We need a metal desk lamp with jointed arms for people who read and draw at home and want strong halogen light on the page. Plan on 20,000 a year for the US: 120 V, 60 Hz, three-pin 5-15P plug, and the standard 78 mm R7s linear bulb at 100 W. They should be able to switch it and dim it on the lamp itself, down to a fifth of full power. Desks are crowded, so keep the foot within 170 mm across, the whole lamp under 620 mm at its tallest and under 2.5 kg.

It has to shine straight down on a spot 200 mm in front of the foot from at least 300 mm up. It must stay where it's put, yet move with a push of no more than 15 N anywhere on the head with the arms stretched out. It mustn't tip in any position it can reach, even on an 8 degree slope. People will aim it while it's hot, so give them something to hold that stays below 60 °C. Fingers must not reach the bulb, bits of a burst bulb must stay inside, and all metal that can be touched must be earthed. I don't want a cable flapping about outside the arms.

We're a metal lighting shop. Final assembly is by hand with simple jigs, and I won't pay for tooling on anything that can be bought as a standard part.

## Design

**What the head does to everything below it**

A 100 W linear bulb needs a holder, reflector, glass and ventilated shade. I put that head at 0.28 kg. With arms of 205 and 200 mm, the lower one at its forward stop and the upper one level, its centre of mass lies about 0.35 m out from the shoulder. Stretched out like this, head and arms load the shoulder with 1.12 N m and the elbow with 0.76 N m. These two moments size the joints and the base.

**Friction instead of balance**

A counterweight 100 mm behind the shoulder would need 1.12 / (9.81 × 0.1) = 1.1 kg, leaving 1.4 kg of the allowed 2.5 kg for the rest, and would stick out behind the foot. Balance springs work, but add springs, anchors and links to both arms. Friction alone will do if it falls between gravity and the allowed push. The worst place to push is the tip of the aiming rod, 0.27 m out from the shoulder and 0.17 m from the elbow. The shoulder may therefore slip between 1.12 and 2.9 N m (15 × 0.27 − 1.12), the elbow between 0.76 and 1.8 N m.

Each joint is a sandwich: a centre barrel between two barrels of a twin-tube lower arm, with a friction washer on each side. An M4 pivot screw squeezes it through four disc springs, which take up wear. At the shoulder, 0.225 × 800 N × 6 mm × 2 faces = 2.2 N m; 460 N gives 1.25 N m at the elbow. A single lower tube would stand 13.5 mm to one side of the upper arm, so the head's weight would twist the joint.

**Standing up with the arms out**

The post stands 32 mm behind the centre of a 152 mm base. With the lower arm at its forward stop, 28 degrees from upright, and the upper arm level, the base gives 1.70 kg × 73.5 mm = 125 kg mm about the felt's front edge; the head takes 0.28 × 246 = 69. After the arms and wires, the centre of mass is about 27 mm inside the felt. A stop at 80 degrees would leave 8 mm, and 2.2 × 9.81 × 8 / 264 = 0.65 N down on the rod's tip would lift the foot. At 28 degrees that takes 2.2 × 9.81 × 27 / 161 = 3.6 N, and the elbow slips first, at (1.25 − 0.76) / 0.17 = 2.9 N. Light 200 mm out needs 25 degrees. A centred post could stand as well, with its forward stop at about 18 degrees, but would take the dimmer's room. A turning post would need that place too, plus a fourth friction joint, so the user turns the base instead.

The rear stop is at 35 degrees. Stop pins of 2.5 mm in the outer barrels run in notches in the centre barrels. The elbow goes from straight to 150 degrees of bend.

The ballast is cast iron: about 190 cm³ fits under a 20 mm high cover beside the electrics, which makes 1.4 kg. Concrete in that space would weigh under 0.5 kg.

**Three wires through two hinges**

Three 1.7 mm PFA wires run in one 4.5 mm glass-braid sleeve from the base to the shade. The near barrels are hollow spindles. In each, the sleeve passes a milled window, runs along the pivot axis and turns into the tube, so moving a joint only twists it. Screw and stop pin stay on the far side of a closed end. Tubes are 7 × 1 mm, which leaves a 5 mm bore.

**Aiming a hot head**

One swivel at the end of the upper arm rolls the head through 280 degrees, between stop tabs. Two disc springs at 120 N give 0.22 N m against the head's offset moment of 0.12 N m. A separate tilt joint would need another spring stack and wire passage, so tilt follows the arms. The upper arm runs parallel to the shade's 44 degree wall, and the shade hangs level when that arm leans 46 degrees forward.

The handle is a 4 × 78 mm stainless rod, brass-plated. Stainless carries far less heat than solid brass. A 20 mm silicone sleeve at the tip marks off the cool end; on a bare rod the fingers could slide up to the hot root. It is brazed to the carrier, a bent 2 mm steel strap clamped inside the shade by the neck nut, which also holds the lamp holder and reflector.

**Light, fragments and air**

A 122 mm aluminium dish throws the light down through a 100 mm frosted borosilicate dome, 3 mm thick. The dome's rim sits against the dish's flange, outside the openings for the holder. Air rises through the gap of about 2.7 mm between dish and shade and leaves by eleven 4 mm vents, too small for a finger.

**Dimmer under the cover**

The knob, potentiometer and board sit in the front of the base, away from the heat. A trailing-edge circuit with slowed edges needs no choke, which helps in a base this low. The model has only the bare board and potentiometer so far; the circuit must be designed and its heat in the closed cup worked out. A moulded PC cup and a film lid keep the board from the iron and the cover.

**Making 20,000 a year**

- Cover and shade are drawn from 0.7 mm DC01, pierced after drawing, brushed and nickel-plated. The reflector is drawn from 1050 aluminium and anodised.
- The weight is sand cast, with 2 degrees of draft, then faced, drilled, tapped and broached for the post's flats.
- Barrels, spindles, post and spigot are turned from free-cutting steel; sleeve, neck and knob from brass. Bearings stay unplated.
- Carrier and glass clips are bent from strip on a multi-slide. Pivot screws and end caps are cold-headed.
- Arm tubes are S355, silver-brazed into sockets with 0.1 mm of clearance on diameter before plating.

Bulb holder, glass, cord set, potentiometer, disc springs, washers, pins, grommet, grip, splices and standard screws are bought.

**Putting it together**

1. Braze the arms, post, neck and rod in jigs, and plate them. Press in the stop pins.
2. Build the swivel and press on its retainer.
3. Fit grommet, lid, dimmer and knob to the cover; clamp post, collar, cover and weight with one nut.
4. Stack the arms and washers, and set both slip torques with a 3 mm key.
5. Draw the sleeved wires in through the open spindle ends, then press in end caps and swivel plug.
6. Fit shade, carrier, earth, splices, holder and reflector.
7. Clamp the cord, crimp the base splices, and close the base.
8. Fit bulb, glass and clips, and push the grip onto the rod; test earth, insulation, dimming and holding.

**Check against the brief**

- Supply, plug and bulb: met, with a 125 V, 10 A cord set with 5-15P plug and a 78 mm R7s bulb for 120 V and 100 W.
- Foot within 170 mm: met, 152 mm, or 154 over the grommet.
- Under 620 mm: met, about 560 mm with the arms tilted so that the shade's far rim is uppermost.
- Under 2.5 kg: met, 2.2 kg, or about 2.3 with the full cord.
- Straight down at 200 mm out from 300 mm up: met, from about 360 mm. With the shoulder's forward stop at 28 degrees, the level shade reaches about 210 mm out; beyond that it turns back towards the base.
- Stays put: met by calculation, at 2.0 times gravity at the shoulder and 1.65 at the elbow. The friction coefficient must be tested.
- Push within 15 N: met by calculation, but only with the base held. The worst is (2.2 + 1.12) / 0.27 = 12 N, at the rod's tip; a third more friction than I assume would make it 15 N, so this needs a test too. Pushed up there, a loose foot lifts first, at 2.2 × 9.81 × 120 / 308 = 8.4 N, so the other hand must steady the base. Pushed down at the rod's tip with the arms out in front, the elbow slips at 2.9 N and the foot lifts at 3.6 N; an elbow set a tenth too tight would lift the foot first, so this has to be tried. With the arms leant right back against their stops, a push down on the head still lifts the foot unless that hand holds it. You have yet to tell us whether two hands will do; if not, the arms need balance springs, less friction and closer rear stops, as a base heavy enough to stay down would take the lamp past 2.5 kg.
- No tipping at 8 degrees: to be tested. On a rigid foot I get about 25 degrees forward and 14 back, but a light casting, late stops and yielding felt could use up nearly all the margin. The felt must be dense.
- Handle below 60 °C: to be tested. I estimate 50 °C at the tip; its root is far hotter. Taking the rod as a cooling fin in a 25 °C room, I get 25 + 25 × cosh(27 × 0.02) = 54 °C at the top of the 20 mm grip; 30 mm would reach 59 °C. Temperatures measured along the rod must confirm the grip's length.
- Dimming to a fifth: to be tested on a prototype board; I expect about 14 W at the low end. The same knob switches the lamp: 100 / 120 = 0.83 A on a 3 A switch, though a cold bulb's inrush has yet to be measured.
- Bulb guarded: met for fingers; a burst bulb is to be tested. The glass may reach 170 °C and is no handle.
- Earthing: to be tested on every lamp. Bronze washers earth the arms and a wire earths the head. The cover depends on its clamped collar, so lacquer on the collar's faces would break that path. The brass knob is earthed only through its shaft turning in the bush; if that contact proves unsure, the knob must be plastic.
- No outside cable on the arms: met.
- Hand assembly and standard parts: met.

Still open: with the upper arm lowered the head comes down on the desk. Paper under it could catch fire, and protection against that is missed. A bought thermal cutout in the head must switch the bulb off first; its place and trip temperature have to be tested, as it mustn't trip in normal use. The model below has no cutout, and it can't be released until it has one. Changing a bulb means undoing one clip screw. With the base held down, I estimate that 26 to 40 N on the head against a stop does damage, so pins and barrels must be worked out for rough handling before release. The outer barrels keep only 0.4 mm between bore and pin hole. The cord clamp needs a pull test.

design.py (build123d, millimetres) builds the pieces and their assembly, and ends with product, the parts list, where each made piece names the folder of its shop programs. Its other words: bodies: what moves as one, the first standing still; joins: how the copies of a body hold; joints: a tree, each at 0 in the pose drawn; after: joints that move first; holds_by: the pair that keeps a setting, or hand, or load; stops: copies that meet at the end of a range; cables: drawn only; order: each copy with the way it comes from, and how far; show: about six seconds of the product at work; yearly: how many are made in a year; spec: the ratings, loads, sizes and flows of such a product. Part 1 of 2:

FILE: design.py
"""Articulated halogen desk lamp: 120 V, 100 W, R7s bulb, dimmer in the base."""
from math import cos, radians, sin, tan

from build123d import *


# Wire way: three 18 AWG PFA wires for 250 C run in one glass-braid sleeve from under the post to inside the shade
WIRE_D, SLEEVING_D, WIRE_BORE, WIRE_WAY, WIRE_BEND, BORE_EDGE = 1.7, 4.5, 5, 6, 5, 0.3
STUD_D, STUD_AF, STUD_ROOT, STUD_HOLE, LOCK_T = 8, 6.6, 0.3, 8.2, 0.8  # post and neck end in M8 x 1 with two flats
KEYHOLE_W, KEYHOLE_R = 6.7, 1.8  # the flats key them to weight and carrier
SPLICE_D, SPLICE_L, TAG_T, TAG_L, TAG_BARREL, TOOTHED_T = 7.5, 16, 0.75, 9.8, 3.3, 0.4

# Base
BASE_D, BASE_H, SHOULDER_R, COVER_T = 152, 20, 11, 0.7
FELT_D, FELT_T, FELT_HOLE = 147, 1.5, 12
PLATE_D, PLATE_T, DIMPLE_D, DIMPLE_H, PLATE_SCREW_R = 149, 0.8, 8, 1.5, 54
WEIGHT_D, WEIGHT_TOP_D, DRAFT, ROOF_T, STOCK = 146, 127, 2, 6, 2  # its rim follows the cover's shoulder
CHANNEL_W, SEAT_W, CORD_NOTCH_X, CORD_NOTCH_W, EARTH_X = 26, 22, 70, 16, 13
BAY_X, BAY_L, BAY_W, SEAT_ROOF_T = 23, 22, 62, 4.5  # room for the splices; iron left over the post nut
CLAMP_X, CLAMP_SCREW_Y, CLAMP_H, CLAMP_GAP = 55, 6.5, 8, 5  # the cord is squeezed to the gap
WEIGHT_Z = FELT_T + PLATE_T
WEIGHT_H = BASE_H - COVER_T - WEIGHT_Z
CHANNEL_H = WEIGHT_H - ROOF_T
SEAT_H = WEIGHT_H - SEAT_ROOF_T
SPOT_D, TAP_DEPTH = 14, 8.5  # seats and threads for the plate screws
CORD_D, CORD_Z, GROMMET_D, GROMMET_HOLE, GROMMET_LIP = 6.2, 9, 12.7, 9.5, 2
POST_X, POST_D, POST_STUD_L, POST_THREAD_L = 32, 9.5, 12.5, 8
COLLAR_D, COLLAR_T = 20, 1.5
KNOB_X, KNOB_D, KNOB_H, KNOB_GAP = -32, 11.5, 13.5, 0.4
SKIRT_D, SKIRT_H, CROWN_D, CROWN_H = 12.5, 3.2, 9, 1.3
KNURL_BOTTOM, KNURL_TOP, KNURL_TEETH, KNURL_DEPTH = 3.8, 11, 48, 0.2
KNOB_RECESS, KNOB_RECESS_H, KNOB_THROAT, KNOB_THROAT_H = 11, 2.5, 7.5, 4.4  # room for nut and bush
KNOB_BORE = 5.9  # springs a 6 mm 18-tooth split shaft shut

# Dimmer
BOARD_X, BOARD_L, BOARD_W, BOARD_R, BOARD_T = -27, 58, 42, 3, 1.6
POT_D, POT_H, POT_BUSH, POT_BUSH_L, POT_SHAFT_L, POT_HOLE, POT_PIN_HOLE = 16.5, 11, 7, 5, 12.5, 7.2, 1.3
POT_Z = BASE_H - COVER_T - LOCK_T
KNOB_BORE_H = POT_Z + POT_SHAFT_L - BASE_H - KNOB_GAP
TRACK_PINS, SWITCH_PINS = [(-5, -11), (0, -11), (5, -11)], [(4, 5), (-4, 5)]
WIRE_PADS = {"live": (24, 9), "neutral": (24, 3), "lamp": (24, -3), "return": (24, -9)}
BOARD_TOP = POT_Z - POT_H
CUP_L, CUP_W, CUP_R, CUP_T, CUP_SILL, CUP_DRAFT = BOARD_L + 4.5, BOARD_W + 4.5, 5, 1.2, 5, 1
LID_L, LID_W, LID_T, LID_HOLE = CUP_L + 1, CUP_W + 1, 0.4, 14  # closes the cup, 1.4 above the tallest part
CUP_H = WEIGHT_H - LID_T

# Arms
SHOULDER_Z, LOWER_L, UPPER_L, TUBE_D, TUBE_WALL = 42, 205, 200, 7, 1
LEAN, BEND = 21, 70  # the lower arm leans back; the upper arm is bent forward from it
LEAN_STOPS, BEND_STOPS = (35, -28), (0, 150)  # so far forward the elbow slips before the foot lifts; the arms fold to 30 degrees
CENTRE_D, CENTRE_L, OUTER_D, OUTER_L, TUBE_AT, CAP_T, EDGE = 16, 12, 14, 13.5, 6.5, 1.8, 0.4
JOURNAL_D, JOURNAL_L, BEARING_DEPTH, PLAY, WASHER_T = 10, 11.6, 11, 0.06, 1
CENTRE_SOCKET_R, OUTER_SOCKET_R, BRAZE_GAP = 5.2, 3.8, 0.1  # tubes and post end so far from the pivot
SPINDLE_L, SPINDLE_BORE_L, CHAMBER_D, CHAMBER_DEPTH, END_CAP_L = 20.5, 21, 8, 10.5, 3
WINDOW_AT, SHOULDER_WINDOW, ELBOW_WINDOW = 3.5, 5.5, 6.4  # so deep that the wires stay free at both stops
PIVOT_D, SPIGOT_D, SPIGOT_H, SEAT_DEPTH, SLACK = 5.9, 9.9, 3.3, 2.6, 0.3  # the far arm is only clamped; its slack takes up the scatter of brazing
PIN_D, PIN_L, PIN_R, PIN_SUNK, NOTCH_DEPTH = 2.5, 6, 4.75, 0.3, 2.6  # the stop pin lies half in the seat's wall
SPRING_D, SPRING_BORE, SPRING_T, SPRING_FREE = 12.5, 6.2, 0.7, 1  # DIN 2093 A 12.5, four under each screw
SPRING_SEAT, SPRING_SEAT_DEPTH = 12.8, 2.9
SHOULDER_SET, ELBOW_SET = 0.13, 0.15  # a disc; two nested pairs give 800 N and 2.2 N m, four in series 460 N and 1.25 N m
SCREW_L, SCREW_THREAD, SCREW_THREAD_L, SHANK_D, HEX_AF, HEX_DEPTH = 12.5, 4, 6.3, 3.55, 3, 2.5
GUIDE_L, SCREW_TAPER, TAP_CORE, TAP_CORE_L, TAP_L = 3.5, 2, 3.3, 9.2, 8
OUTER_Y = CENTRE_L / 2 + WASHER_T
LOWER_TUBE_L = LOWER_L - 2 * OUTER_SOCKET_R
SHOULDER_STACK, ELBOW_STACK = 2 * (SPRING_T + SPRING_FREE - SHOULDER_SET), 4 * (SPRING_FREE - ELBOW_SET)

# Swivel
FERRULE_D, FERRULE_L, SLEEVE_D, SLEEVE_L = 9, 6.8, 12.5, 25
ROLL_SPRING_BORE, ROLL_SPRING_T, ROLL_SPRING_FREE = 7.2, 0.35, 0.75  # two discs, flush with the sleeve
ROLL_SET, SHIM_T = 0.25, 0.2  # 120 N and 0.22 N m
NECK_D, NECK_AT, NECK_REACH = 8.5, 19.5, 9.5  # along the sleeve; from its axis to the cone
NECK_L, FOOT_D, FOOT_H, FOOT_BEVEL = 5.2, 12, 2, 0.8  # the neck stands on the cone with a raised foot
NECK_OUT, RUN_OUT = 8.2, 1.5  # its stud
FERRULE_SOCKET, BEARING_D, BEARING_L, THRUST_T, TAIL_D = 4.5, 7, 7, 0.5, 6.5
CAVITY_D, RETAINER_D, RETAINER_L, GRIP = 10.5, 10, 4, 0.04
PLUG_D, PLUG_BORE, PLUG_HEAD, PLUG_FLOOR = 10.4, 7.5, 3, 1.5
TAB_H, TAB_HALF, TAB_GAP = 2, 20, 0.4  # stop tabs
MOUTH_AT = FERRULE_L + 2 * (ROLL_SPRING_FREE - ROLL_SET) + SHIM_T
SPIGOT_STEP = MOUTH_AT + BEARING_L + THRUST_T
SPIGOT_L = SPIGOT_STEP + RETAINER_L + TAB_H  # the tail keeps the wires from the tabs
PLUG_AT = BEARING_L + THRUST_T + RETAINER_L + TAB_GAP
PLUG_L = SLEEVE_L - PLUG_AT
UPPER_TUBE_L = UPPER_L + FERRULE_SOCKET - CENTRE_SOCKET_R

# Head; heights are above the shade's rim
SHADE_D, SHADE_T, SLOPE, LIP_H, LIP_R, TOP_R = 134, 0.7, 44, 2, 3, 26
VENT_D, VENTS, VENT_Z, NECK_Z, HEAD_ROLL = 4, 11, 38.5, 16.5, 5
FLAT_D, FLAT_DEPTH = 17, 0.6  # seat for the neck
GLASS_D, GLASS_T, GLASS_R, GLASS_DROP = 100, 3, 82, 17
ROD_D, ROD_L, ROD_X, ROD_SPLAY, ROD_PROUD = 4, 78, 56.5, 3, 1  # stainless under its brass plate, so that its lower end stays cool
FINGER_D, FINGER_L = 7.5, 20  # the grip on that end, drawn stretched over the rod
CARRIER_T, CARRIER_R, CARRIER_W, CARRIER_Z, CARRIER_FRONT = 2, 1.6, 17, 22, -8
CARRIER_TAB, CARRIER_TAB_Z, CARRIER_COLLAR = 5, 1.5, 1.2
HOLDER_SCREW_Y, HEAD_EARTH_X, PILOT_X, PILOT_D = 4.5, 30, 15, 4
HOLDER_T, HOLDER_W, HOLDER_IN, HOLDER_OUT, BULB_Z = 1, 12, 34, 44.5, 7.5
BULB_L, BULB_CONTACTS = 78.3, 74.9  # R7s, IEC 60061
LEAD_AT = (0, BULB_L / 2 + 0.7, 9)  # where a lead is welded to its contact
REFLECTOR_D, REFLECTOR_T, FLANGE_Z, DISH_R, DISH_DROP, DISH_BLEND = 122, 1, 2, 60, 37, 4
CLIP_W, CLIP_T, CLIP_R, CLIP_TOE, CLIP_TURN = 8, 0.4, 1.6, 6.5, 73  # the glass springs the toe back by 0.5
CLIP_SCREW_R, CLIP_FOOT, CLIP_LEG_R, CLIP_LEG = 56, 4, 51, 0.5
CLEAR_M3, CLINCH_HOLE = 3.4, 4.2
REFLECTOR_TOP = CARRIER_Z - HOLDER_T

UP = (Align.CENTER, Align.CENTER, Align.MIN)
DOWN = (Align.CENTER, Align.CENTER, Align.MAX)
CUT = Mode.SUBTRACT
FLIP = Rot(180, 0, 0)


def polar(r, angle):
    return Vector(r * cos(radians(angle)), r * sin(radians(angle)))


def on_cone(z):
    """A place on the shade's rear wall: z points out of the cone, x down its slope."""
    return Pos(SHADE_D / 2 - (z - LIP_H) / tan(radians(SLOPE)), 0, z) * Rot(0, SLOPE, 0)


PLATE_SCREWS = [polar(PLATE_SCREW_R, a) for a in (40, 120, 270)]
ROOF_TAPS = [(EARTH_X, 0), (CLAMP_X, -CLAMP_SCREW_Y), (CLAMP_X, CLAMP_SCREW_Y)]
CORD_EXIT = Pos(BASE_D / 2, 0, CORD_Z) * Plane.YZ.location
CLIP_ANGLES = (60, 180, 300)
VENT_PLACES = [Rot(0, 0, 360 / VENTS * k) * on_cone(VENT_Z) for k in range(VENTS)]
NECK_SEAT = on_cone(NECK_Z) * Pos(0, 0, -FLAT_DEPTH)
SADDLE_Z = NECK_REACH + FLAT_DEPTH
ROD_SEAT = Pos(ROD_X, 0, CARRIER_TAB_Z) * Rot(0, -ROD_SPLAY, 0)  # on top of the carrier's tab
SHOULDER_NOTCH = [-a for a in LEAN_STOPS]
ELBOW_NOTCH = [-a for a in reversed(BEND_STOPS)]
SHOULDER_FACING, ELBOW_FACING = (180 + sum(stops) / 2 for stops in (LEAN_STOPS, BEND_STOPS))  # of the spindles' windows


def drilled(d, depth):
    """What a 118 degree drill takes out below z = 0."""
    with BuildPart() as hole:
        with BuildSketch(Plane.XZ):
            Polygon((0, 0), (0, -depth - 0.3 * d), (d / 2, -depth), (d / 2, 0), align=None)
        revolve(axis=Axis.Z)
    return hole.part


def sector(start, end, mode):
    return Polygon((0, 0), *[polar(20, start + (end - start) * k / 2) for k in range(3)], align=None, mode=mode)


def ring(outside, bore, thick):
    with BuildPart() as washer:
        Cylinder(outside / 2, thick, align=UP)
        Hole(bore / 2)
    return washer.part


def stud(length):
    """M8 x 1 below z = 0, with two flats."""
    with BuildPart() as end:
        Cylinder(STUD_D / 2, length, align=DOWN)
        chamfer(end.edges().sort_by(Axis.Z)[0], 0.6)
        with Locations(*[(0, side * (STUD_AF + STUD_D) / 2, -STUD_ROOT) for side in (-1, 1)]):
            Box(STUD_D, STUD_D, length, align=DOWN, mode=CUT)
    return end.part


def bore_edges(part):
    """The mouths of the wire bore."""
    return part.edges().filter_by(GeomType.CIRCLE).filter_by(lambda edge: abs(edge.radius - WIRE_BORE / 2) < 0.01).sort_by(Axis.Z)


# Base


def cover_form(inset):
    with BuildPart() as form:
        Cylinder(BASE_D / 2 - inset, BASE_H - inset, align=UP)
        fillet(form.edges().sort_by(Axis.Z)[-1], SHOULDER_R - inset)
    return form.part


def make_cover():
    with BuildPart() as cover:
        add(cover_form(0))
        add(cover_form(COVER_T), mode=CUT)
        split(bisect_by=Plane.XY.offset(FELT_T))
        with Locations((POST_X, 0)):
            Hole(STUD_HOLE / 2)
        with Locations((KNOB_X, 0)):
            Hole(POT_HOLE / 2)
        with Locations(CORD_EXIT):
            Hole(GROMMET_HOLE / 2, SHOULDER_R)
    return cover.part


def hollow(x, length, width):
    """A pocket cast in the weight's underside."""
    with BuildPart() as pocket:
        with BuildSketch(Plane.XY.offset(CHANNEL_H)):
            with Locations((x, 0)):
                RectangleRounded(length, width, 4)
        extrude(amount=-CHANNEL_H - STOCK, taper=-DRAFT)
        fillet(pocket.faces().sort_by(Axis.Z)[-1].edges(), 2)
    return pocket.part


def weight_casting():
    """The weight as cast, with stock below. It is parted at the roof of its wire channel and has draft both ways from there."""
    r, lean = WEIGHT_D / 2, tan(radians(DRAFT))
    with BuildPart() as casting:
        with BuildSketch(Plane.XZ):
            with BuildLine():
                top, rim = (WEIGHT_TOP_D / 2, WEIGHT_H), (r, CHANNEL_H)
                Polyline(top, (0, WEIGHT_H), (0, -STOCK), (r - (CHANNEL_H + STOCK) * lean, -STOCK), rim)
                TangentArc(top, rim, tangent=(1, 0))
            make_face()
        revolve(axis=Axis.Z)
        add([hollow(POST_X, BASE_D * 0.7, CHANNEL_W), hollow(BAY_X, BAY_L, BAY_W)], mode=CUT)
        with BuildSketch(Plane.XY.offset(CHANNEL_H)):
            with Locations((BOARD_X, 0)):
                RectangleRounded(CUP_L + 2.5, CUP_W + 2.5, CUP_R + 1)  # dimmer pocket
        extrude(amount=WEIGHT_H, both=True, taper=-DRAFT, mode=CUT)
        with BuildSketch(Plane.XY.offset(CHANNEL_H)):
            SlotCenterPoint((BASE_D / 2, 0), (CORD_NOTCH_X, 0), CORD_NOTCH_W)  # room for the grommet
        extrude(amount=WEIGHT_H, taper=-DRAFT, mode=CUT)
    return casting.part


def make_weight():
    with BuildPart() as weight:
        add(weight_casting())
        split(bisect_by=Plane.XY)
        with BuildSketch():  # one bare seat for earth tags and post nut
            with Locations(((EARTH_X + POST_X) / 2, 0)):
                SlotCenterToCenter(POST_X - EARTH_X, SEAT_W)
        extrude(amount=SEAT_H, mode=CUT)
        with BuildSketch(Pos(POST_X, 0)):
            RectangleRounded(STUD_HOLE, KEYHOLE_W, KEYHOLE_R)
        extrude(amount=WEIGHT_H, mode=CUT)
        with Locations(*ROOF_TAPS):
            Hole(1.5)  # M3
        with Locations(*[Pos(p) * FLIP for p in PLATE_SCREWS]):
            Cylinder(SPOT_D / 2, DIMPLE_H, align=DOWN, mode=CUT)
            Cylinder(1.5, DIMPLE_H + TAP_DEPTH, align=DOWN, mode=CUT)  # M3
            add(drilled(2.5, DIMPLE_H + TAP_DEPTH + 1.5), mode=CUT)
    return weight.part


def make_bottom_plate():
    with BuildPart() as plate:
        Cylinder(PLATE_D / 2, PLATE_T, align=UP)
        for z, mode in ((PLATE_T, Mode.ADD), (0, CUT)):  # dimples sink the screw heads
            with Locations(*[p + (0, 0, z) for p in PLATE_SCREWS]):
                Cone(DIMPLE_D / 2 + DIMPLE_H, DIMPLE_D / 2, DIMPLE_H, align=UP, mode=mode)
        with Locations(*PLATE_SCREWS):
            Hole(CLEAR_M3 / 2)
    return plate.part


def make_felt_pad():
    with BuildPart() as felt:
        Cylinder(FELT_D / 2, FELT_T, align=UP)
        with Locations(*PLATE_SCREWS):
            Hole(FELT_HOLE / 2)
    return felt.part


def cup_form(inset):
    with BuildPart() as form:
        with BuildSketch(Plane.XY.offset(inset)):
            RectangleRounded(CUP_L - 2 * inset, CUP_W - 2 * inset, CUP_R - inset)
        extrude(amount=CUP_H - inset, taper=-CUP_DRAFT)
        fillet(form.faces().sort_by(Axis.Z)[0].edges(), CUP_T + 1.2 - inset)
    return form.part


def make_insulator():
    with BuildPart() as cup:
        add(cup_form(0))
        add(cup_form(CUP_T), mode=CUT)
        with BuildSketch(Plane.YZ):  # the wires leave here
            with Locations((0, CUP_SILL)):
                Trapezoid(CHANNEL_W - 2, WEIGHT_H, 95, align=(Align.CENTER, Align.MIN))
            fillet(vertices(), 2)
        extrude(amount=CUP_L, mode=CUT)
    return cup.part


def make_insulator_lid():
    with BuildPart() as lid:
        with BuildSketch():
            RectangleRounded(LID_L, LID_W, CUP_R)
            with Locations((KNOB_X - BOARD_X, 0)):
                Circle(LID_HOLE / 2, mode=CUT)
        extrude(amount=LID_T)
    return lid.part


def make_dimmer_board():
    with BuildPart() as board:
        with BuildSketch():
            RectangleRounded(BOARD_L, BOARD_W, BOARD_R)
            with Locations(*[(KNOB_X - BOARD_X + x, y) for x, y in TRACK_PINS + SWITCH_PINS]):
                Circle(POT_PIN_HOLE / 2, mode=CUT)
        extrude(amount=BOARD_T)
    return board.part


def make_knob():
    with BuildPart() as knob:
        with BuildSketch(Plane.XZ):
            with BuildLine():
                rim = KNOB_H - CROWN_H
                Polyline((0, KNOB_H), (0, 0), (SKIRT_D / 2, 0), (SKIRT_D / 2, SKIRT_H - EDGE), (KNOB_D / 2, SKIRT_H),
                         (KNOB_D / 2, rim - EDGE), (KNOB_D / 2 - EDGE, rim), (CROWN_D / 2, rim))
                TangentArc((0, KNOB_H), (CROWN_D / 2, rim), tangent=(1, 0))
            make_face()
        revolve(axis=Axis.Z)
        with BuildSketch(Plane.XY.offset(KNURL_BOTTOM)):  # straight knurl
            with PolarLocations(KNOB_D / 2, KNURL_TEETH):
                RegularPolygon(KNURL_DEPTH, 4)
        extrude(amount=KNURL_TOP - KNURL_BOTTOM, mode=CUT)
        Cylinder(KNOB_RECESS / 2, KNOB_RECESS_H, align=UP, mode=CUT)
        Cylinder(KNOB_THROAT / 2, KNOB_THROAT_H, align=UP, mode=CUT)
        Cylinder(KNOB_BORE / 2, KNOB_BORE_H, align=UP, mode=CUT)
    return knob.part


def make_collar():
    with BuildPart() as collar:
        add(ring(COLLAR_D, STUD_HOLE, COLLAR_T))
        fillet(collar.faces().sort_by(Axis.Z)[-1].outer_wire().edges(), EDGE)
    return collar.part


POST_L = SHOULDER_Z - CENTRE_SOCKET_R - BASE_H - COLLAR_T


def make_post():
    with BuildPart() as post:
        Cylinder(POST_D / 2, POST_L, align=UP)
        add(stud(POST_STUD_L))
        Hole(WIRE_BORE / 2)
        chamfer(bore_edges(post), BORE_EDGE)
    return post.part


# Arms: barrels turn about z and take their tube along x. The near barrels are hollow spindles that carry the wires;
# screws, springs and stops lie on the far side, behind the spindles' closed ends.


def socket(tube_d, radius, end, z, wired=True):
    """What is drilled into a barrel for a tube that stops at x = end."""
    with BuildPart() as hole:
        with Locations(Pos(0, 0, z) * Plane.YZ.offset(radius).location):
            add(drilled(tube_d + BRAZE_GAP, radius - end))
            if wired:
                add(drilled(WIRE_WAY, radius - WIRE_WAY / 3))
    return hole.part


def centre_barrel(tube_d, notch):
    end = -CENTRE_L / 2 - SPIGOT_H
    with BuildPart() as barrel:
        Cylinder(CENTRE_D / 2, CENTRE_L)
        chamfer(barrel.edges().filter_by(GeomType.CIRCLE), EDGE)
        Cylinder(SPIGOT_D / 2, -end, align=DOWN)
        with Locations((0, 0, CENTRE_L / 2)):
            CounterBoreHole((PIVOT_D + SLACK) / 2, JOURNAL_D / 2, BEARING_DEPTH)
        add(socket(tube_d, CENTRE_D / 2, CENTRE_SOCKET_R, 0), mode=CUT)
        with BuildSketch(Plane.XY.offset(end)):  # the stop pin runs in this notch, which is open to the bore
            sector(*notch, Mode.ADD)
            for stop in notch:
                Rectangle(SPIGOT_D, PIN_D, rotation=stop, align=(Align.MIN, Align.CENTER))
        extrude(amount=NOTCH_DEPTH, mode=CUT)
    return barrel.part


def make_shoulder_barrel():
    return centre_barrel(POST_D, SHOULDER_NOTCH)


def make_elbow_barrel():
    return centre_barrel(TUBE_D, ELBOW_NOTCH)


def spindle(facing, window):
    with BuildPart() as barrel:
        Cylinder(OUTER_D / 2, OUTER_L, align=UP)
        chamfer(barrel.edges().filter_by(GeomType.CIRCLE), EDGE / 2)
        for d, length in ((JOURNAL_D - PLAY, JOURNAL_L), (PIVOT_D, SPINDLE_L)):
            Cylinder(d / 2, length, align=DOWN)
            chamfer(barrel.edges().sort_by(Axis.Z)[0], EDGE)
        with Locations((0, 0, OUTER_L)):
            add([drilled(CHAMBER_D, CHAMBER_DEPTH), drilled(WIRE_WAY, SPINDLE_BORE_L)], mode=CUT)
        with Locations(Pos(0, 0, -SPINDLE_L) * FLIP):
            Cylinder(SCREW_THREAD / 2, TAP_L, align=DOWN, mode=CUT)  # M4
            add(drilled(TAP_CORE, TAP_CORE_L), mode=CUT)
        with Locations(Rot(0, 0, facing) * Pos(JOURNAL_D - window, 0, -WINDOW_AT)):  # the wires come in here
            Box(JOURNAL_D, JOURNAL_D, WIRE_WAY, align=DOWN, mode=CUT)
        add(socket(TUBE_D, OUTER_D / 2, OUTER_SOCKET_R, TUBE_AT), mode=CUT)
    return barrel.part

def make_shoulder_spindle():
    return spindle(SHOULDER_FACING, SHOULDER_WINDOW)


def make_elbow_spindle():
    return spindle(ELBOW_FACING, ELBOW_WINDOW)


def make_outer_barrel():
    with BuildPart() as barrel:
        Cylinder(OUTER_D / 2, OUTER_L, align=UP)
        chamfer(barrel.edges().filter_by(GeomType.CIRCLE), EDGE / 2)
        Cylinder((SPIGOT_D + SLACK) / 2, SEAT_DEPTH, align=UP, mode=CUT)
        with Locations((0, 0, OUTER_L)):
            CounterBoreHole((PIVOT_D + SLACK) / 2, SPRING_SEAT / 2, SPRING_SEAT_DEPTH)
        with Locations((-PIN_R, 0)):
            Cylinder(PIN_D / 2, PIN_SUNK + PIN_L + 1, align=UP, mode=CUT)
        add(socket(TUBE_D, OUTER_D / 2, OUTER_SOCKET_R, TUBE_AT, wired=False), mode=CUT)
    return barrel.part


def arm_tube(length):
    with BuildPart() as tube:
        add(ring(TUBE_D, TUBE_D - 2 * TUBE_WALL, length))
        chamfer(bore_edges(tube), BORE_EDGE)
    return tube.part


def make_lower_tube():
    return arm_tube(LOWER_TUBE_L)


def make_upper_tube():
    return arm_tube(UPPER_TUBE_L)

def cap(shank_d, length):
    with BuildPart() as head:
        Cylinder(OUTER_D / 2, CAP_T, align=UP)
        fillet(head.edges().sort_by(Axis.Z)[-1], EDGE)
        Cylinder(shank_d / 2, length, align=DOWN)
    return head.part


def make_end_cap():
    with BuildPart() as plug:
        add(cap(CHAMBER_D + GRIP, END_CAP_L))  # straight knurl, drawn plain
        chamfer(plug.edges().sort_by(Axis.Z)[0], EDGE)
    return plug.part


def make_pivot_screw():
    with BuildPart() as screw:
        add(cap(PIVOT_D, GUIDE_L))
        Cylinder(SHANK_D / 2, SCREW_L, align=DOWN)
        with Locations((0, 0, -GUIDE_L)):
            Cone(SHANK_D / 2, PIVOT_D / 2, SCREW_TAPER, align=DOWN)
        with Locations((0, 0, -SCREW_L)):
            Cylinder(SCREW_THREAD / 2, SCREW_THREAD_L, align=UP)  # M4
        with BuildSketch(Plane.XY.offset(CAP_T)):  # the key sets the friction
            RegularPolygon(HEX_AF / 2, 6, major_radius=False)
        extrude(amount=-HEX_DEPTH, mode=CUT)
    return screw.part


# Swivel: z runs along the upper tube, the neck leaves along x


def make_swivel_spigot():
    with BuildPart() as spigot:
        Cylinder(FERRULE_D / 2, FERRULE_L, align=UP)
        Cylinder((BEARING_D - PLAY) / 2, SPIGOT_STEP, align=UP)
        Cylinder((TAIL_D + GRIP) / 2, SPIGOT_L, align=UP)  # straight knurl, drawn plain
        chamfer(spigot.edges().sort_by(Axis.Z)[-1], EDGE / 2)
        Hole(WIRE_BORE / 2)
        chamfer(bore_edges(spigot)[-1], BORE_EDGE)
        Cylinder((TUBE_D + BRAZE_GAP) / 2, FERRULE_SOCKET, align=UP, mode=CUT)
    return spigot.part


def make_swivel_sleeve():
    with BuildPart() as sleeve:
        Cylinder(SLEEVE_D / 2, SLEEVE_L, align=UP)
        chamfer(sleeve.edges().sort_by(Axis.Z)[-1], EDGE)
        with Locations((0, 0, SLEEVE_L)):
            CounterBoreHole(BEARING_D / 2, CAVITY_D / 2, SLEEVE_L - BEARING_L)
        with Locations(Pos(0, 0, NECK_AT) * Plane.YZ.offset(SLEEVE_D / 2).location):
            Hole(WIRE_BORE / 2, SLEEVE_D / 2)
    return sleeve.part


def beside_tab():
    """What is milled off an end face to leave a stop tab standing at +x."""
    with BuildPart() as room:
        with BuildSketch():
            Circle(CAVITY_D)
            sector(-TAB_HALF, TAB_HALF, CUT)
        extrude(amount=TAB_H)
    return room.part


def make_retainer():
    with BuildPart() as retainer:
        add(ring(RETAINER_D, TAIL_D, RETAINER_L + TAB_H))
        with Locations((0, 0, RETAINER_L)):
            add(beside_tab(), mode=CUT)
    return retainer.part


def make_swivel_plug():
    """It goes in after the wires, which its slot straddles at -x."""
    with BuildPart() as plug:
        Cylinder(PLUG_D / 2, PLUG_L, rotation=(0, 0, 180), align=UP)
        with Locations((0, 0, PLUG_L)):
            Cylinder((CAVITY_D + GRIP) / 2, PLUG_HEAD, align=DOWN)  # straight knurl, drawn plain
        Cylinder(PLUG_BORE / 2, PLUG_L - PLUG_FLOOR, align=UP, mode=CUT)
        add(beside_tab(), mode=CUT)
        with Locations((-PLUG_D / 2, 0)):
            Box(PLUG_D, WIRE_WAY, PLUG_L - PLUG_HEAD, align=UP, mode=CUT)
    return plug.part


def make_neck():
    with BuildPart() as neck:
        Cylinder(FOOT_D / 2, FOOT_H, align=UP)
        chamfer(neck.edges().sort_by(Axis.Z)[-1], FOOT_BEVEL)
        Cylinder(NECK_D / 2, NECK_L, align=UP)
        add(stud(NECK_OUT))
        Hole(WIRE_BORE / 2)
        chamfer(bore_edges(neck)[0], BORE_EDGE)
        with Locations(Pos(0, 0, SADDLE_Z) * Plane.YZ.location):  # the saddle is brazed on the sleeve
            Hole((SLEEVE_D + BRAZE_GAP) / 2)
    return neck.part


# Head: z is the shade's axis, x points to the neck


def shade_form(inset):
    r = SHADE_D / 2
    with BuildPart() as form:
        with BuildSketch(Plane.XZ):
            Polygon((-r, -5), (r, -5), (r, LIP_H), (0, LIP_H + r * tan(radians(SLOPE))), (-r, LIP_H), align=None)
            fillet(vertices().group_by(Axis.Y)[1], LIP_R)
            fillet(vertices().group_by(Axis.Y)[-1], TOP_R)
            if inset:
                offset(amount=-inset)
            split(bisect_by=Plane.YZ)
        revolve(axis=Axis.Z)
        with Locations(NECK_SEAT * Pos(0, 0, -inset)):
            Cone(FLAT_D / 2, FLAT_D / 2 + 6, 2, align=UP, mode=CUT)
    return form.part


def make_shade():
    with BuildPart() as shade:
        add(shade_form(0))
        add(shade_form(SHADE_T), mode=CUT)
        split(bisect_by=Plane.XY)
        with Locations(*VENT_PLACES):
            Hole(VENT_D / 2, 2)
        with Locations(NECK_SEAT):
            Hole(STUD_HOLE / 2, 2)
    return shade.part


def strip(corners, radius, thick, width):
    """A bent strip whose middle runs through corners in the XZ plane."""
    with BuildPart() as bent:
        with BuildSketch(Plane.XZ):
            with BuildLine():
                FilletPolyline(*corners, radius=radius + thick / 2)
            trace(line_width=thick)
        extrude(amount=width / 2, both=True)
    return bent.part


def carrier_corners():
    """Front end of the bridge, the two bends, and the end of the rod's tab."""
    leg = NECK_SEAT * Pos(0, 0, -SHADE_T - CARRIER_T / 2)
    tab = ROD_SEAT * Pos(0, 0, -CARRIER_T / 2)
    bridge = Pos(CARRIER_FRONT, 0, CARRIER_Z + CARRIER_T / 2)
    bends = [leg.x_axis.intersect(Plane(other)) for other in (bridge, tab)]
    return [Vector(p.X, p.Z) for p in (bridge.position, *bends, (tab * Pos(-CARRIER_TAB, 0)).position)]


CARRIER_TAPS = [(0, -HOLDER_SCREW_Y), (0, HOLDER_SCREW_Y), (HEAD_EARTH_X, 0)]


def make_carrier():
    with BuildPart() as carrier:
        add(strip(carrier_corners(), CARRIER_R, CARRIER_T, CARRIER_W))
        with Locations(*[(x, y, CARRIER_Z) for x, y in CARRIER_TAPS]):
            Cylinder((3 + CARRIER_T) / 2, CARRIER_T + CARRIER_COLLAR, align=UP)  # extruded collars
            Hole(1.5)  # M3
        with Locations((PILOT_X, 0, CARRIER_Z)):  # for the die's pilot
            Hole(PILOT_D / 2)
        with BuildSketch(NECK_SEAT):
            RectangleRounded(STUD_HOLE, KEYHOLE_W, KEYHOLE_R)
        extrude(amount=-3, mode=CUT)
        with Locations(ROD_SEAT):
            Hole((ROD_D + BRAZE_GAP) / 2, CARRIER_T + 0.3)
    return carrier.part


def dish_form(inset):
    with BuildPart() as form:
        with BuildSketch(Plane.XZ):
            with Locations((0, -DISH_DROP)):
                Circle(DISH_R)
            Rectangle(2 * DISH_R, 2 * REFLECTOR_TOP, mode=Mode.INTERSECT)
            with Locations((0, FLANGE_Z + REFLECTOR_T)):
                Rectangle(REFLECTOR_D + 30, 30, align=(Align.CENTER, Align.MAX))
            fillet(vertices().filter_by_position(Axis.X, -DISH_R, DISH_R), DISH_BLEND)
            if inset:
                offset(amount=-inset)
            split(bisect_by=Plane.YZ)
        revolve(axis=Axis.Z)
    return form.part


WINDOW_W, WINDOW_L, WINDOW_Y = HOLDER_W + 2, HOLDER_OUT - HOLDER_IN + 2, (HOLDER_IN + HOLDER_OUT) / 2


def make_reflector():
    with BuildPart() as reflector:
        add(dish_form(0))
        add(dish_form(REFLECTOR_T), mode=CUT)
        with BuildSketch():
            Circle(REFLECTOR_D / 2)
            with Locations((REFLECTOR_D / 2, 0)):  # notch for the carrier
                RectangleRounded(CARRIER_W + 4, CARRIER_W + 4, 2, mode=CUT)
            with Locations((0, -WINDOW_Y), (0, WINDOW_Y)):  # windows for the holder's ends
                RectangleRounded(WINDOW_W, WINDOW_L, 1, mode=CUT)
            with Locations(*CARRIER_TAPS[:2]):
                Circle(CLEAR_M3 / 2, mode=CUT)
            with Locations(*[polar(CLIP_SCREW_R, a) for a in CLIP_ANGLES]):
                Circle(CLINCH_HOLE / 2, mode=CUT)
        extrude(amount=REFLECTOR_TOP + 1, mode=Mode.INTERSECT)
    return reflector.part


def clip_corners():
    """End of the foot, the two bends, and the tip of the toe; the screw is at the origin."""
    r = CLIP_R + CLIP_T / 2
    knee = Vector(CLIP_LEG_R - CLIP_SCREW_R, -CLIP_T / 2)
    reach = r * tan(radians(CLIP_TURN / 2))
    heel = knee - (0, r + CLIP_LEG + reach)
    return [Vector(CLIP_FOOT, -CLIP_T / 2), knee, heel, heel + polar(reach + CLIP_TOE, 270 - CLIP_TURN)]


def make_glass_clip():
    with BuildPart() as clip:
        add(strip(clip_corners(), CLIP_R, CLIP_T, CLIP_W))
        Hole(CLEAR_M3 / 2)
    return clip.part


def make_aiming_rod():
    with BuildPart() as rod:
        Cylinder(ROD_D / 2, ROD_L, align=DOWN)
        chamfer(rod.edges().filter_by(GeomType.CIRCLE), EDGE / 2)
    return rod.part


# Bought parts


def make_glass():
    with BuildPart() as glass:
        with BuildSketch(Plane.XZ):
            with Locations((0, GLASS_R - GLASS_DROP)):
                Circle(GLASS_R)
                Circle(GLASS_R - GLASS_T, mode=CUT)
            with Locations((0, FLANGE_Z)):
                Rectangle(GLASS_D / 2, GLASS_R, align=(Align.MIN, Align.MAX), mode=Mode.INTERSECT)
        revolve(axis=Axis.Z)
    return glass.part


def make_bulb():
    with BuildPart() as bulb:
        Cylinder(5, 54)
        fillet(bulb.edges().filter_by(GeomType.CIRCLE), 3)
        Box(3, 7, BULB_L - 6)
        for turn in (0, 180):
            with Locations(Rot(turn, 0, 0) * Pos(0, 0, BULB_L / 2)):
                Cylinder(3.7, 6, align=DOWN)
                Cone(1, 2.5, (BULB_L - BULB_CONTACTS) / 2, align=DOWN, mode=CUT)
    return bulb.part


def make_holder_bracket():
    with BuildPart() as bracket:
        Box(HOLDER_W, 2 * HOLDER_OUT - 6, HOLDER_T, align=UP)
        with Locations(*CARRIER_TAPS[:2]):
            Hole(CLEAR_M3 / 2)
    return bracket.part


def make_holder_end():
    with BuildPart() as end:
        with Locations((0, WINDOW_Y, -5.5)):
            Box(HOLDER_W, HOLDER_OUT - HOLDER_IN, REFLECTOR_TOP - BULB_Z + 5.5, align=UP)
        with Locations((0, WINDOW_Y - 1.5, 11)):
            Box(8, HOLDER_OUT - HOLDER_IN, 20, align=DOWN, mode=CUT)
        with Locations(Pos(LEAD_AT) * Rot(0, 90, 0)):
            Hole(1.1)
    return end.part


def make_holder_contact():
    with BuildPart() as contact:
        with Locations((0, LEAD_AT[1], 11)):
            Box(5, 0.4, 14, align=DOWN)
        with Locations(Plane.XZ.offset(-BULB_L / 2 - 0.5)):
            Cone(2.2, 0.6, 2.4, align=UP)
    return contact.part


def disc_spring(bore, thick, free):
    with BuildPart() as disc:
        with BuildSketch(Plane.XZ):
            Polygon((SPRING_D / 2, 0), (SPRING_D / 2, thick), (bore / 2, free), (bore / 2, free - thick), align=None)
        revolve(axis=Axis.Z)
    return disc.part


def make_splice():
    with BuildPart() as splice:
        Cone(SPLICE_D / 2, SPLICE_D / 2 - 1, SPLICE_L, align=UP)
        fillet(splice.edges().sort_by(Axis.Z)[-1], 1.5)
        Cone(SPLICE_D / 2 - 1, 1, SPLICE_L - 3, align=UP, mode=CUT)
    return splice.part


def make_pot_body():
    with BuildPart() as body:
        Cylinder(POT_D / 2, POT_H, align=DOWN)
        Cylinder(POT_BUSH / 2, POT_BUSH_L, align=UP)
        Hole(3.05, POT_BUSH_L)
        with Locations((0, -9.5, -2)):
            Box(13, 6, 1.4, align=DOWN)
        with Locations(*[(x, y, -3) for x, y in TRACK_PINS + SWITCH_PINS]):
            Cylinder(0.55, POT_H, align=DOWN)
    return body.part


def make_pot_shaft():
    with BuildPart() as shaft:
        with Locations((0, 0, -3.9)):
            Cylinder(3, POT_SHAFT_L + 3.9, align=UP)
        with Locations((0, 0, POT_SHAFT_L)):
            Box(1, 6, 7, align=DOWN, mode=CUT)
            with PolarLocations(3, 18, start_angle=10):
                Box(0.5, 0.4, 7, align=DOWN, mode=CUT)
    return shaft.part


def make_pot_nut():
    with BuildPart() as nut:
        add(ring(10, POT_BUSH, 2))
        with Locations((-5, 0), (5, 0)):
            Box(1.6, 1.2, 2, align=UP, mode=CUT)
    return nut.part


def hex_nut(across, bore, thick):
    with BuildPart() as nut:
        with BuildSketch():
            RegularPolygon(across / 2, 6, major_radius=False)
            Circle(bore / 2, mode=CUT)
        extrude(amount=thick)
    return nut.part


def pan_screw(length):
    with BuildPart() as screw:
        Cylinder(2.8, 2.4, align=UP)
        fillet(screw.edges().sort_by(Axis.Z)[-1], 1.3)
        Cylinder(1.5, length, align=DOWN)
        with Locations(Pos(0, 0, 1), Pos(0, 0, 1) * Rot(0, 0, 90)):
            Box(3, 0.7, 2, align=UP, mode=CUT)
    return screw.part


def make_clinch_nut():
    with BuildPart() as nut:
        Cylinder(3.15, 1.5, align=UP)
        Cylinder(CLINCH_HOLE / 2, 0.9, align=DOWN)
        Hole(1.5)
    return nut.part


def make_stop_pin():
    with BuildPart() as pin:
        Cylinder(PIN_D / 2, PIN_L, align=UP)
        chamfer(pin.edges().filter_by(GeomType.CIRCLE), 0.25)
    return pin.part


def make_earth_tag():
    with BuildPart() as tag:
        with BuildSketch():
            Circle(2.85)
            Rectangle(TAG_L - 3, 2.4, align=(Align.MIN, Align.CENTER))
            Circle(1.6, mode=CUT)
        extrude(amount=TAG_T)
        with Locations(Pos(TAG_L, 0, TAG_BARREL / 2) * Plane.YZ.location):
            Cylinder(TAG_BARREL / 2, 4.8, align=DOWN)
            Cylinder(1, 4.8, align=DOWN, mode=CUT)
    return tag.part


def make_grommet():
    with BuildPart() as grommet:  # sold flat; drawn bent to the cover's shoulder
        add(cover_form(-GROMMET_LIP))
        add(cover_form(COVER_T + GROMMET_LIP), mode=CUT)
        with Locations(CORD_EXIT):
            Cylinder(GROMMET_D / 2, 2 * SHOULDER_R, mode=Mode.INTERSECT)
            Hole(CORD_D / 2 + 0.1)
        add(make_cover(), mode=CUT)
    return grommet.part


def make_cord_clamp():
    with BuildPart() as clamp:
        Box(7, 2 * CLAMP_SCREW_Y + 7, CLAMP_H, align=UP)
        Box(7, CORD_D + 0.4, CLAMP_GAP, align=UP, mode=CUT)
        with Locations((0, -CLAMP_SCREW_Y), (0, CLAMP_SCREW_Y)):
            Hole(1.6)
    return clamp.part


def make_plug_body():
    with BuildPart() as body:
        for z, wide, high in ((0, 26, 27), (6, 26, 27), (26, 12, 12), (44, 9, 9)):
            with BuildSketch(Plane.XY.offset(z)):
                RectangleRounded(wide, high, wide * 0.35)
        loft(ruled=True)
    return body.part


def make_plug_pins():
    with BuildPart() as pins:  # NEMA 5-15P
        with Locations((-6.35, 5.2), (6.35, 5.2)):
            Box(1.5, 6.35, 17.5, align=DOWN)
        with Locations((0, -6.7)):
            Cylinder(2.4, 20.6, align=DOWN)
    return pins.part


# Places. In the arm frames x runs along the arm and z along the pivot, toward -y.
SIDES = (Rot(0, 0, 0), FLIP)
SHOULDER = Pos(POST_X, 0, SHOULDER_Z) * Rot(90, 0, 0) * Rot(0, 0, -90)
LOWER = SHOULDER * Rot(0, 0, 180 - LEAN)
ELBOW = LOWER * Pos(LOWER_L, 0) * Rot(0, 0, 180)
UPPER = ELBOW * Rot(0, 0, BEND - 180)
ALONG = Plane.YZ.location
SPIGOT = UPPER * ALONG * Pos(0, 0, UPPER_L)
MOUTH = SPIGOT * Pos(0, 0, MOUTH_AT)
SLEEVE = MOUTH * Rot(0, 0, HEAD_ROLL)
NECK = SLEEVE * Pos(SADDLE_Z, 0, NECK_AT) * Rot(0, -90, 0) * Rot(0, 0, 180)
HEAD = NECK * NECK_SEAT.inverse()
NECK_STACK = SHADE_T + CARRIER_T
SPINDLES, BARRELS = ([joint * side * Pos(0, 0, OUTER_Y) for joint in (LOWER, ELBOW)] for side in SIDES)
SEATS = [place * Pos(0, 0, OUTER_L - SPRING_SEAT_DEPTH) for place in BARRELS]
SPRINGS = [*[SEATS[0] * Pos(0, 0, SHOULDER_STACK * (k + 0.5) / 2 + z) * SIDES[k] for k in (0, 1) for z in (-SPRING_T / 2, SPRING_T / 2)],
           *[SEATS[1] * Pos(0, 0, ELBOW_STACK * (k + 0.5) / 4) * SIDES[k % 2] for k in range(4)]]  # their middles
CLIPS = [HEAD * Rot(0, 0, a) * Pos(CLIP_SCREW_R, 0, FLANGE_Z) for a in CLIP_ANGLES]
HOLDER_ENDS = [HEAD * Pos(0, 0, BULB_Z) * Rot(0, 0, a) for a in (0, 180)]
HOLDER_SCREWS = [HEAD * Pos(x, y, REFLECTOR_TOP - REFLECTOR_T) * FLIP for x, y in CARRIER_TAPS[:2]]
POT = Pos(KNOB_X, 0, POT_Z)
UNDER_POST = Pos(POST_X, 0, WEIGHT_Z + SEAT_H) * FLIP
CLAMP = Pos(CLAMP_X, 0, WEIGHT_Z + CHANNEL_H) * FLIP
EARTHS = [Pos(EARTH_X, 0, WEIGHT_Z + SEAT_H) * FLIP, HEAD * Pos(HEAD_EARTH_X, 0, CARRIER_Z) * FLIP]
TAGS = [EARTHS[k] * Pos(0, 0, TOOTHED_T + layer * TAG_T) * Rot(0, 0, a) for k, layer, a in ((0, 0, 35), (0, 1, -35), (1, 0, 90))]
BASE_SPLICES = {pad: Pos(BAY_X + x * 4.5, side * CHANNEL_W / 2, WEIGHT_Z + CHANNEL_H / 2) * Rot(-90 * side, 0, 0)
                for pad, x, side in (("live", 1, 1), ("neutral", -1, 1), ("lamp", -1, -1), ("return", 1, -1))}
HEAD_SPLICES = {side: HEAD * Pos(25, side * 15, CARRIER_Z + 5) * Rot(0, -90, 0) for side in (-1, 1)}
PLUG = Pos(215, -60, 13.5) * Rot(90, -90, 0)

if __name__ == "__main__":
    outer_barrel, lower_tube, end_cap, pivot_screw = make_outer_barrel(), make_lower_tube(), make_end_cap(), make_pivot_screw()
    clip, splice, earth_tag = make_glass_clip(), make_splice(), make_earth_tag()
    pivot_spring, roll_spring = disc_spring(SPRING_BORE, SPRING_T, SPRING_FREE), disc_spring(ROLL_SPRING_BORE, ROLL_SPRING_T, ROLL_SPRING_FREE)
    joint_washer, toothed_washer = ring(OUTER_D, JOURNAL_D + 0.2, WASHER_T), ring(6, 3.2, TOOTHED_T)
    stud_washer, stud_nut = ring(15, 8.4, LOCK_T), hex_nut(13, STUD_D, 4)

    assembly = Compound(children=[
        Pos() * make_cover(),  # Cover-1
        Pos(0, 0, WEIGHT_Z) * make_weight(),  # Weight-1
        Pos(0, 0, FELT_T) * make_bottom_plate(),  # Bottom plate-1
        *[Pos(p + (0, 0, FELT_T + DIMPLE_H)) * FLIP * pan_screw(8) for p in PLATE_SCREWS],  # Plate screw
        Pos() * make_felt_pad(),  # Felt pad-1
        Pos(BOARD_X, 0, WEIGHT_Z) * make_insulator(),  # Insulator-1
        Pos(BOARD_X, 0, WEIGHT_Z + CUP_H) * make_insulator_lid(),  # Insulator lid-1
        Pos(BOARD_X, 0, BOARD_TOP - BOARD_T) * make_dimmer_board(),  # Dimmer board-1
        POT * make_pot_body(),  # Potentiometer-1
        POT * make_pot_shaft(),  # Potentiometer shaft-1
        POT * ring(12.5, 7.4, LOCK_T),  # Potentiometer lock washer-1
        Pos(KNOB_X, 0, BASE_H) * make_pot_nut(),  # Potentiometer nut-1
        Pos(KNOB_X, 0, BASE_H + KNOB_GAP) * make_knob(),  # Knob-1

        Pos() * make_grommet(),  # Grommet-1
        CLAMP * make_cord_clamp(),  # Cord clamp-1
        *[CLAMP * Pos(0, y, CLAMP_H) * pan_screw(12) for y in (-CLAMP_SCREW_Y, CLAMP_SCREW_Y)],  # Clamp screw
        PLUG * make_plug_body(),  # Mains plug-1
        PLUG * make_plug_pins(),  # Mains plug pins-1
        Pos(POST_X, 0, BASE_H) * make_collar(),  # Collar-1
        Pos(POST_X, 0, BASE_H + COLLAR_T) * make_post(),  # Post-1
        UNDER_POST * stud_washer,  # Post lock washer-1
        UNDER_POST * Pos(0, 0, LOCK_T) * stud_nut,  # Post nut-1
        *[place * toothed_washer for place in EARTHS + HOLDER_SCREWS],  # Toothed washer
        *[place * earth_tag for place in TAGS],  # Earth tag
        *[place * Pos(0, 0, TAG_T) * pan_screw(6) for place in TAGS[1:]],  # Earth screw
        *[place * splice for place in BASE_SPLICES.values()],  # Base splice
        SHOULDER * make_shoulder_barrel(),  # Shoulder barrel-1
        SPINDLES[0] * make_shoulder_spindle(),  # Shoulder spindle-1
        SPINDLES[1] * make_elbow_spindle(),  # Elbow spindle-1
        *[place * Pos(0, 0, OUTER_L) * end_cap for place in SPINDLES],  # End cap
        *[place * outer_barrel for place in BARRELS],  # Outer barrel
        *[place * Pos(OUTER_SOCKET_R, 0, TUBE_AT) * ALONG * lower_tube for place in (SPINDLES[0], BARRELS[0])],  # Lower tube
        *[place * Pos(-PIN_R, 0, PIN_SUNK) * make_stop_pin() for place in BARRELS],  # Stop pin
        *[place * FLIP * joint_washer for place in BARRELS],  # Friction washer
        *[place * FLIP * joint_washer for place in SPINDLES],  # Earthing washer
        *[place * Pos(0, 0, -SPRING_FREE / 2) * pivot_spring for place in SPRINGS],  # Disc spring
        *[seat * Pos(0, 0, stack) * pivot_screw for seat, stack in zip(SEATS, (SHOULDER_STACK, ELBOW_STACK))],  # Pivot screw
        UPPER * make_elbow_barrel(),  # Elbow barrel-1
        UPPER * Pos(CENTRE_SOCKET_R, 0) * ALONG * make_upper_tube(),  # Upper tube-1
        SPIGOT * make_swivel_spigot(),  # Swivel spigot-1
        *[SPIGOT * Pos(0, 0, FERRULE_L + ROLL_SPRING_FREE - ROLL_SET) * side * roll_spring for side in reversed(SIDES)],  # Swivel spring
        MOUTH * FLIP * ring(12, BEARING_D, SHIM_T),  # Shim-1
        MOUTH * Pos(0, 0, BEARING_L) * ring(RETAINER_D, BEARING_D + 0.1, THRUST_T),  # Thrust washer-1
        SPIGOT * Pos(0, 0, SPIGOT_STEP) * make_retainer(),  # Retainer-1
        SLEEVE * make_swivel_sleeve(),  # Swivel sleeve-1
        SLEEVE * Pos(0, 0, PLUG_AT) * Rot(0, 0, 180) * make_swivel_plug(),  # Swivel plug-1
        NECK * make_neck(),  # Neck-1
        HEAD * make_shade(),  # Shade-1
        HEAD * make_carrier(),  # Carrier-1
        NECK * FLIP * Pos(0, 0, NECK_STACK) * stud_washer,  # Neck lock washer-1
        NECK * FLIP * Pos(0, 0, NECK_STACK + LOCK_T) * stud_nut,  # Neck nut-1
        HEAD * ROD_SEAT * Pos(0, 0, ROD_PROUD) * make_aiming_rod(),  # Aiming rod-1
        HEAD * ROD_SEAT * Pos(0, 0, ROD_PROUD - ROD_L) * ring(FINGER_D, ROD_D, FINGER_L),  # Finger grip-1
        HEAD * Pos(0, 0, REFLECTOR_TOP) * make_holder_bracket(),  # Lamp holder bracket-1
        *[place * make_holder_end() for place in HOLDER_ENDS],  # Lamp holder end
        *[place * make_holder_contact() for place in HOLDER_ENDS],  # Lamp holder contact
        *[place * splice for place in HEAD_SPLICES.values()],  # Head splice
        HEAD * make_reflector(),  # Reflector-1
        *[place * Pos(0, 0, TOOTHED_T) * pan_screw(6) for place in HOLDER_SCREWS],  # Holder screw
        *[place * Pos(0, 0, REFLECTOR_T) * make_clinch_nut() for place in CLIPS],  # Clinch nut
        HEAD * Pos(0, 0, BULB_Z) * Rot(90, 0, 0) * make_bulb(),  # Bulb-1
        HEAD * make_glass(),  # Glass-1
        *[place * clip for place in CLIPS],  # Glass clip
        *[place * Pos(0, 0, -CLIP_T) * FLIP * pan_screw(5) for place in CLIPS],  # Clip screw
    ])


def at(frame, *point):
    return [round(v, 3) for v in (frame * Pos(*point)).position]


def way(frame, *direction):
    return [round(v, 5) for v in ((frame * Pos(*direction)).position - frame.position).normalized()]


def via(body, frame, point, direction):
    return [body, at(frame, *point), way(frame, *direction)]


def in_base(point, direction):
    return via("base", Pos(), point, direction)


def in_head(point, direction):
    return via("head", HEAD, point, direction)


def backward(run):
    return [[body, point, [-v for v in direction]] for body, point, direction in reversed(run)]


def into_splice(body, place):
    return [via(body, place, (0, 0, z), (0, 0, 1)) for z in (0, SPLICE_L - 4)]


def into_tag(body, place):
    return [via(body, place, (x, 0, TAG_BARREL / 2), (-1, 0, 0)) for x in (TAG_L, TAG_L - 4)]


NEAR_Y, UNDER_STUD = OUTER_Y + TUBE_AT, WEIGHT_Z + SLEEVING_D / 2
THROUGH_ARMS = [
    in_base((POST_X - WIRE_BEND, 0, UNDER_STUD), (1, 0, 0)), in_base((POST_X, 0, UNDER_STUD + WIRE_BEND), (0, 0, 1)),
    via("base", SHOULDER, (WIRE_BEND, 0, 0), (-1, 0, 0)),
    *[via("lower arm", LOWER, (0, 0, z), (0, 0, 1)) for z in (WIRE_BEND, NEAR_Y - WIRE_BEND)],
    via("lower arm", LOWER, (WIRE_BEND, 0, NEAR_Y), (1, 0, 0)), via("lower arm", ELBOW, (WIRE_BEND, 0, NEAR_Y), (-1, 0, 0)),
    *[via("lower arm", ELBOW, (0, 0, z), (0, 0, -1)) for z in (NEAR_Y - WIRE_BEND, WIRE_BEND)],
    via("upper arm", UPPER, (WIRE_BEND, 0, 0), (1, 0, 0)), via("upper arm", SPIGOT, (0, 0, SPIGOT_L), (0, 0, 1)),
    via("head", SLEEVE, (0, 0, NECK_AT - WIRE_BEND), (0, 0, 1)), via("head", SLEEVE, (WIRE_BEND, 0, NECK_AT), (1, 0, 0)),
    via("head", NECK, (0, 0, -NECK_OUT - 1), (0, 0, -1)),
]
IN_CLAMP = [via("base", CLAMP, (x, 0, CLAMP_GAP / 2), (-1, 0, 0)) for x in (3.5, -3.5)]
SHEATH_END = in_base((46, 0, 8), (-1, 0, -0.4))


def pigtail(pad):
    """Soldered into the board before it is fitted."""
    x, y = WIRE_PADS[pad]
    return [in_base((BOARD_X + x, y, BOARD_TOP), (0, 0, 1)), in_base((BOARD_X + x + 8, y, 9), (1, 0, -0.3)), in_base((14, y * 0.8, 6), (1, 0, 0)),
            *into_splice("base", BASE_SPLICES[pad])]


def lamp_lead(pad, side):
    return [*backward(into_splice("base", BASE_SPLICES[pad])), in_base((22, -5, UNDER_STUD), (0, 1, 0)), *THROUGH_ARMS,
            in_head((42, side * 12, 13), (-0.3, side, 0.8)), *into_splice("head", HEAD_SPLICES[side])]


def holder_lead(side):
    return [*[in_head((x, side * LEAD_AT[1], BULB_Z + LEAD_AT[2]), (1, 0, 0)) for x in (2, 12)], in_head((30, side * 23, 22), (0.3, -side, 0.5)),
            *into_splice("head", HEAD_SPLICES[side])]


def wire(colour, through, d=WIRE_D):
    return {"d": d, "finish": colour, "through": through}


def copies(*names):
    """Copies by name: "Stop pin 4" stands for Stop pin-1 to Stop pin-4."""
    counted = [name.rsplit(" ", 1) if name[-1].isdigit() else (name, 1) for name in names]
    return [f"{name}-{k + 1}" for name, count in counted for k in range(int(count))]


def put(names, direction, travel=40):
    return {"put": names if isinstance(names, list) else [names], "from": direction, "travel": travel}


def made(folder, material, finish, *threads, **more):
    return {"folder": folder, "material": material, "finish": finish, **({"threads": list(threads)} if threads else {}), **more}


def bought(name, material, finish, *threads, **more):
    return {"bought": name, "material": material, "finish": finish, **({"threads": list(threads)} if threads else {}), **more}


def thread(male, d, pitch, start, end):
    start, end = ([0, 0, p] if isinstance(p, (int, float)) else p for p in (start, end))
    return {"male": male, "d": d, "pitch": pitch, "from": start, "to": end}


def lower_arm(name, pieces, *more):
    return {"group": name, "steps": [{"put": pieces[:1]}, *[put(piece, way(LOWER, 1, 0, 0)) for piece in pieces[1:]], *more]}


ABOVE, BELOW, NEAR, FAR = [0, 0, 1], [0, 0, -1], [0, -1, 0], [0, 1, 0]
ARM_END, INSIDE, UNDER = way(UPPER, 1, 0, 0), way(NECK, 0, 0, -1), way(HEAD, 0, 0, -1)
SHOULDER_RANGE, ELBOW_RANGE = [LEAN - a for a in LEAN_STOPS], [a - BEND for a in BEND_STOPS]
ROLL_RANGE = [way_round * (180 - 2 * TAB_HALF) - HEAD_ROLL for way_round in (-1, 1)]
BRASS, STEEL, BAR_STEEL = "brass C360", "steel DC01", "free-cutting steel 11SMnPb30"
SATIN = "brushed nickel"  # sheet and tubes are brushed; the small parts get their satin in the tumbler
TUBE_STEEL = "structural steel S355"
POT_NAME = "dimmer potentiometer 16 mm, 250k linear, 250 V, M7 bush 5, splined shaft 12.5, with switch 250 V 3 A"  # its tab is broken off, as a hole for it would show; a toothed washer holds it
HOLDER_NAME = "ceramic lamp holder R7s 78 mm on bracket, 250 V 2 A, with 250 C leads"
PLUG_NAME = "moulded cord set: 5-15P plug on 1.8 m of SVT 18/3, 125 V 10 A"
NEAR_ARM, FAR_ARM = ["Shoulder spindle-1", "Lower tube-1", "Elbow spindle-1"], ["Outer barrel-1", "Lower tube-2", "Outer barrel-2"]
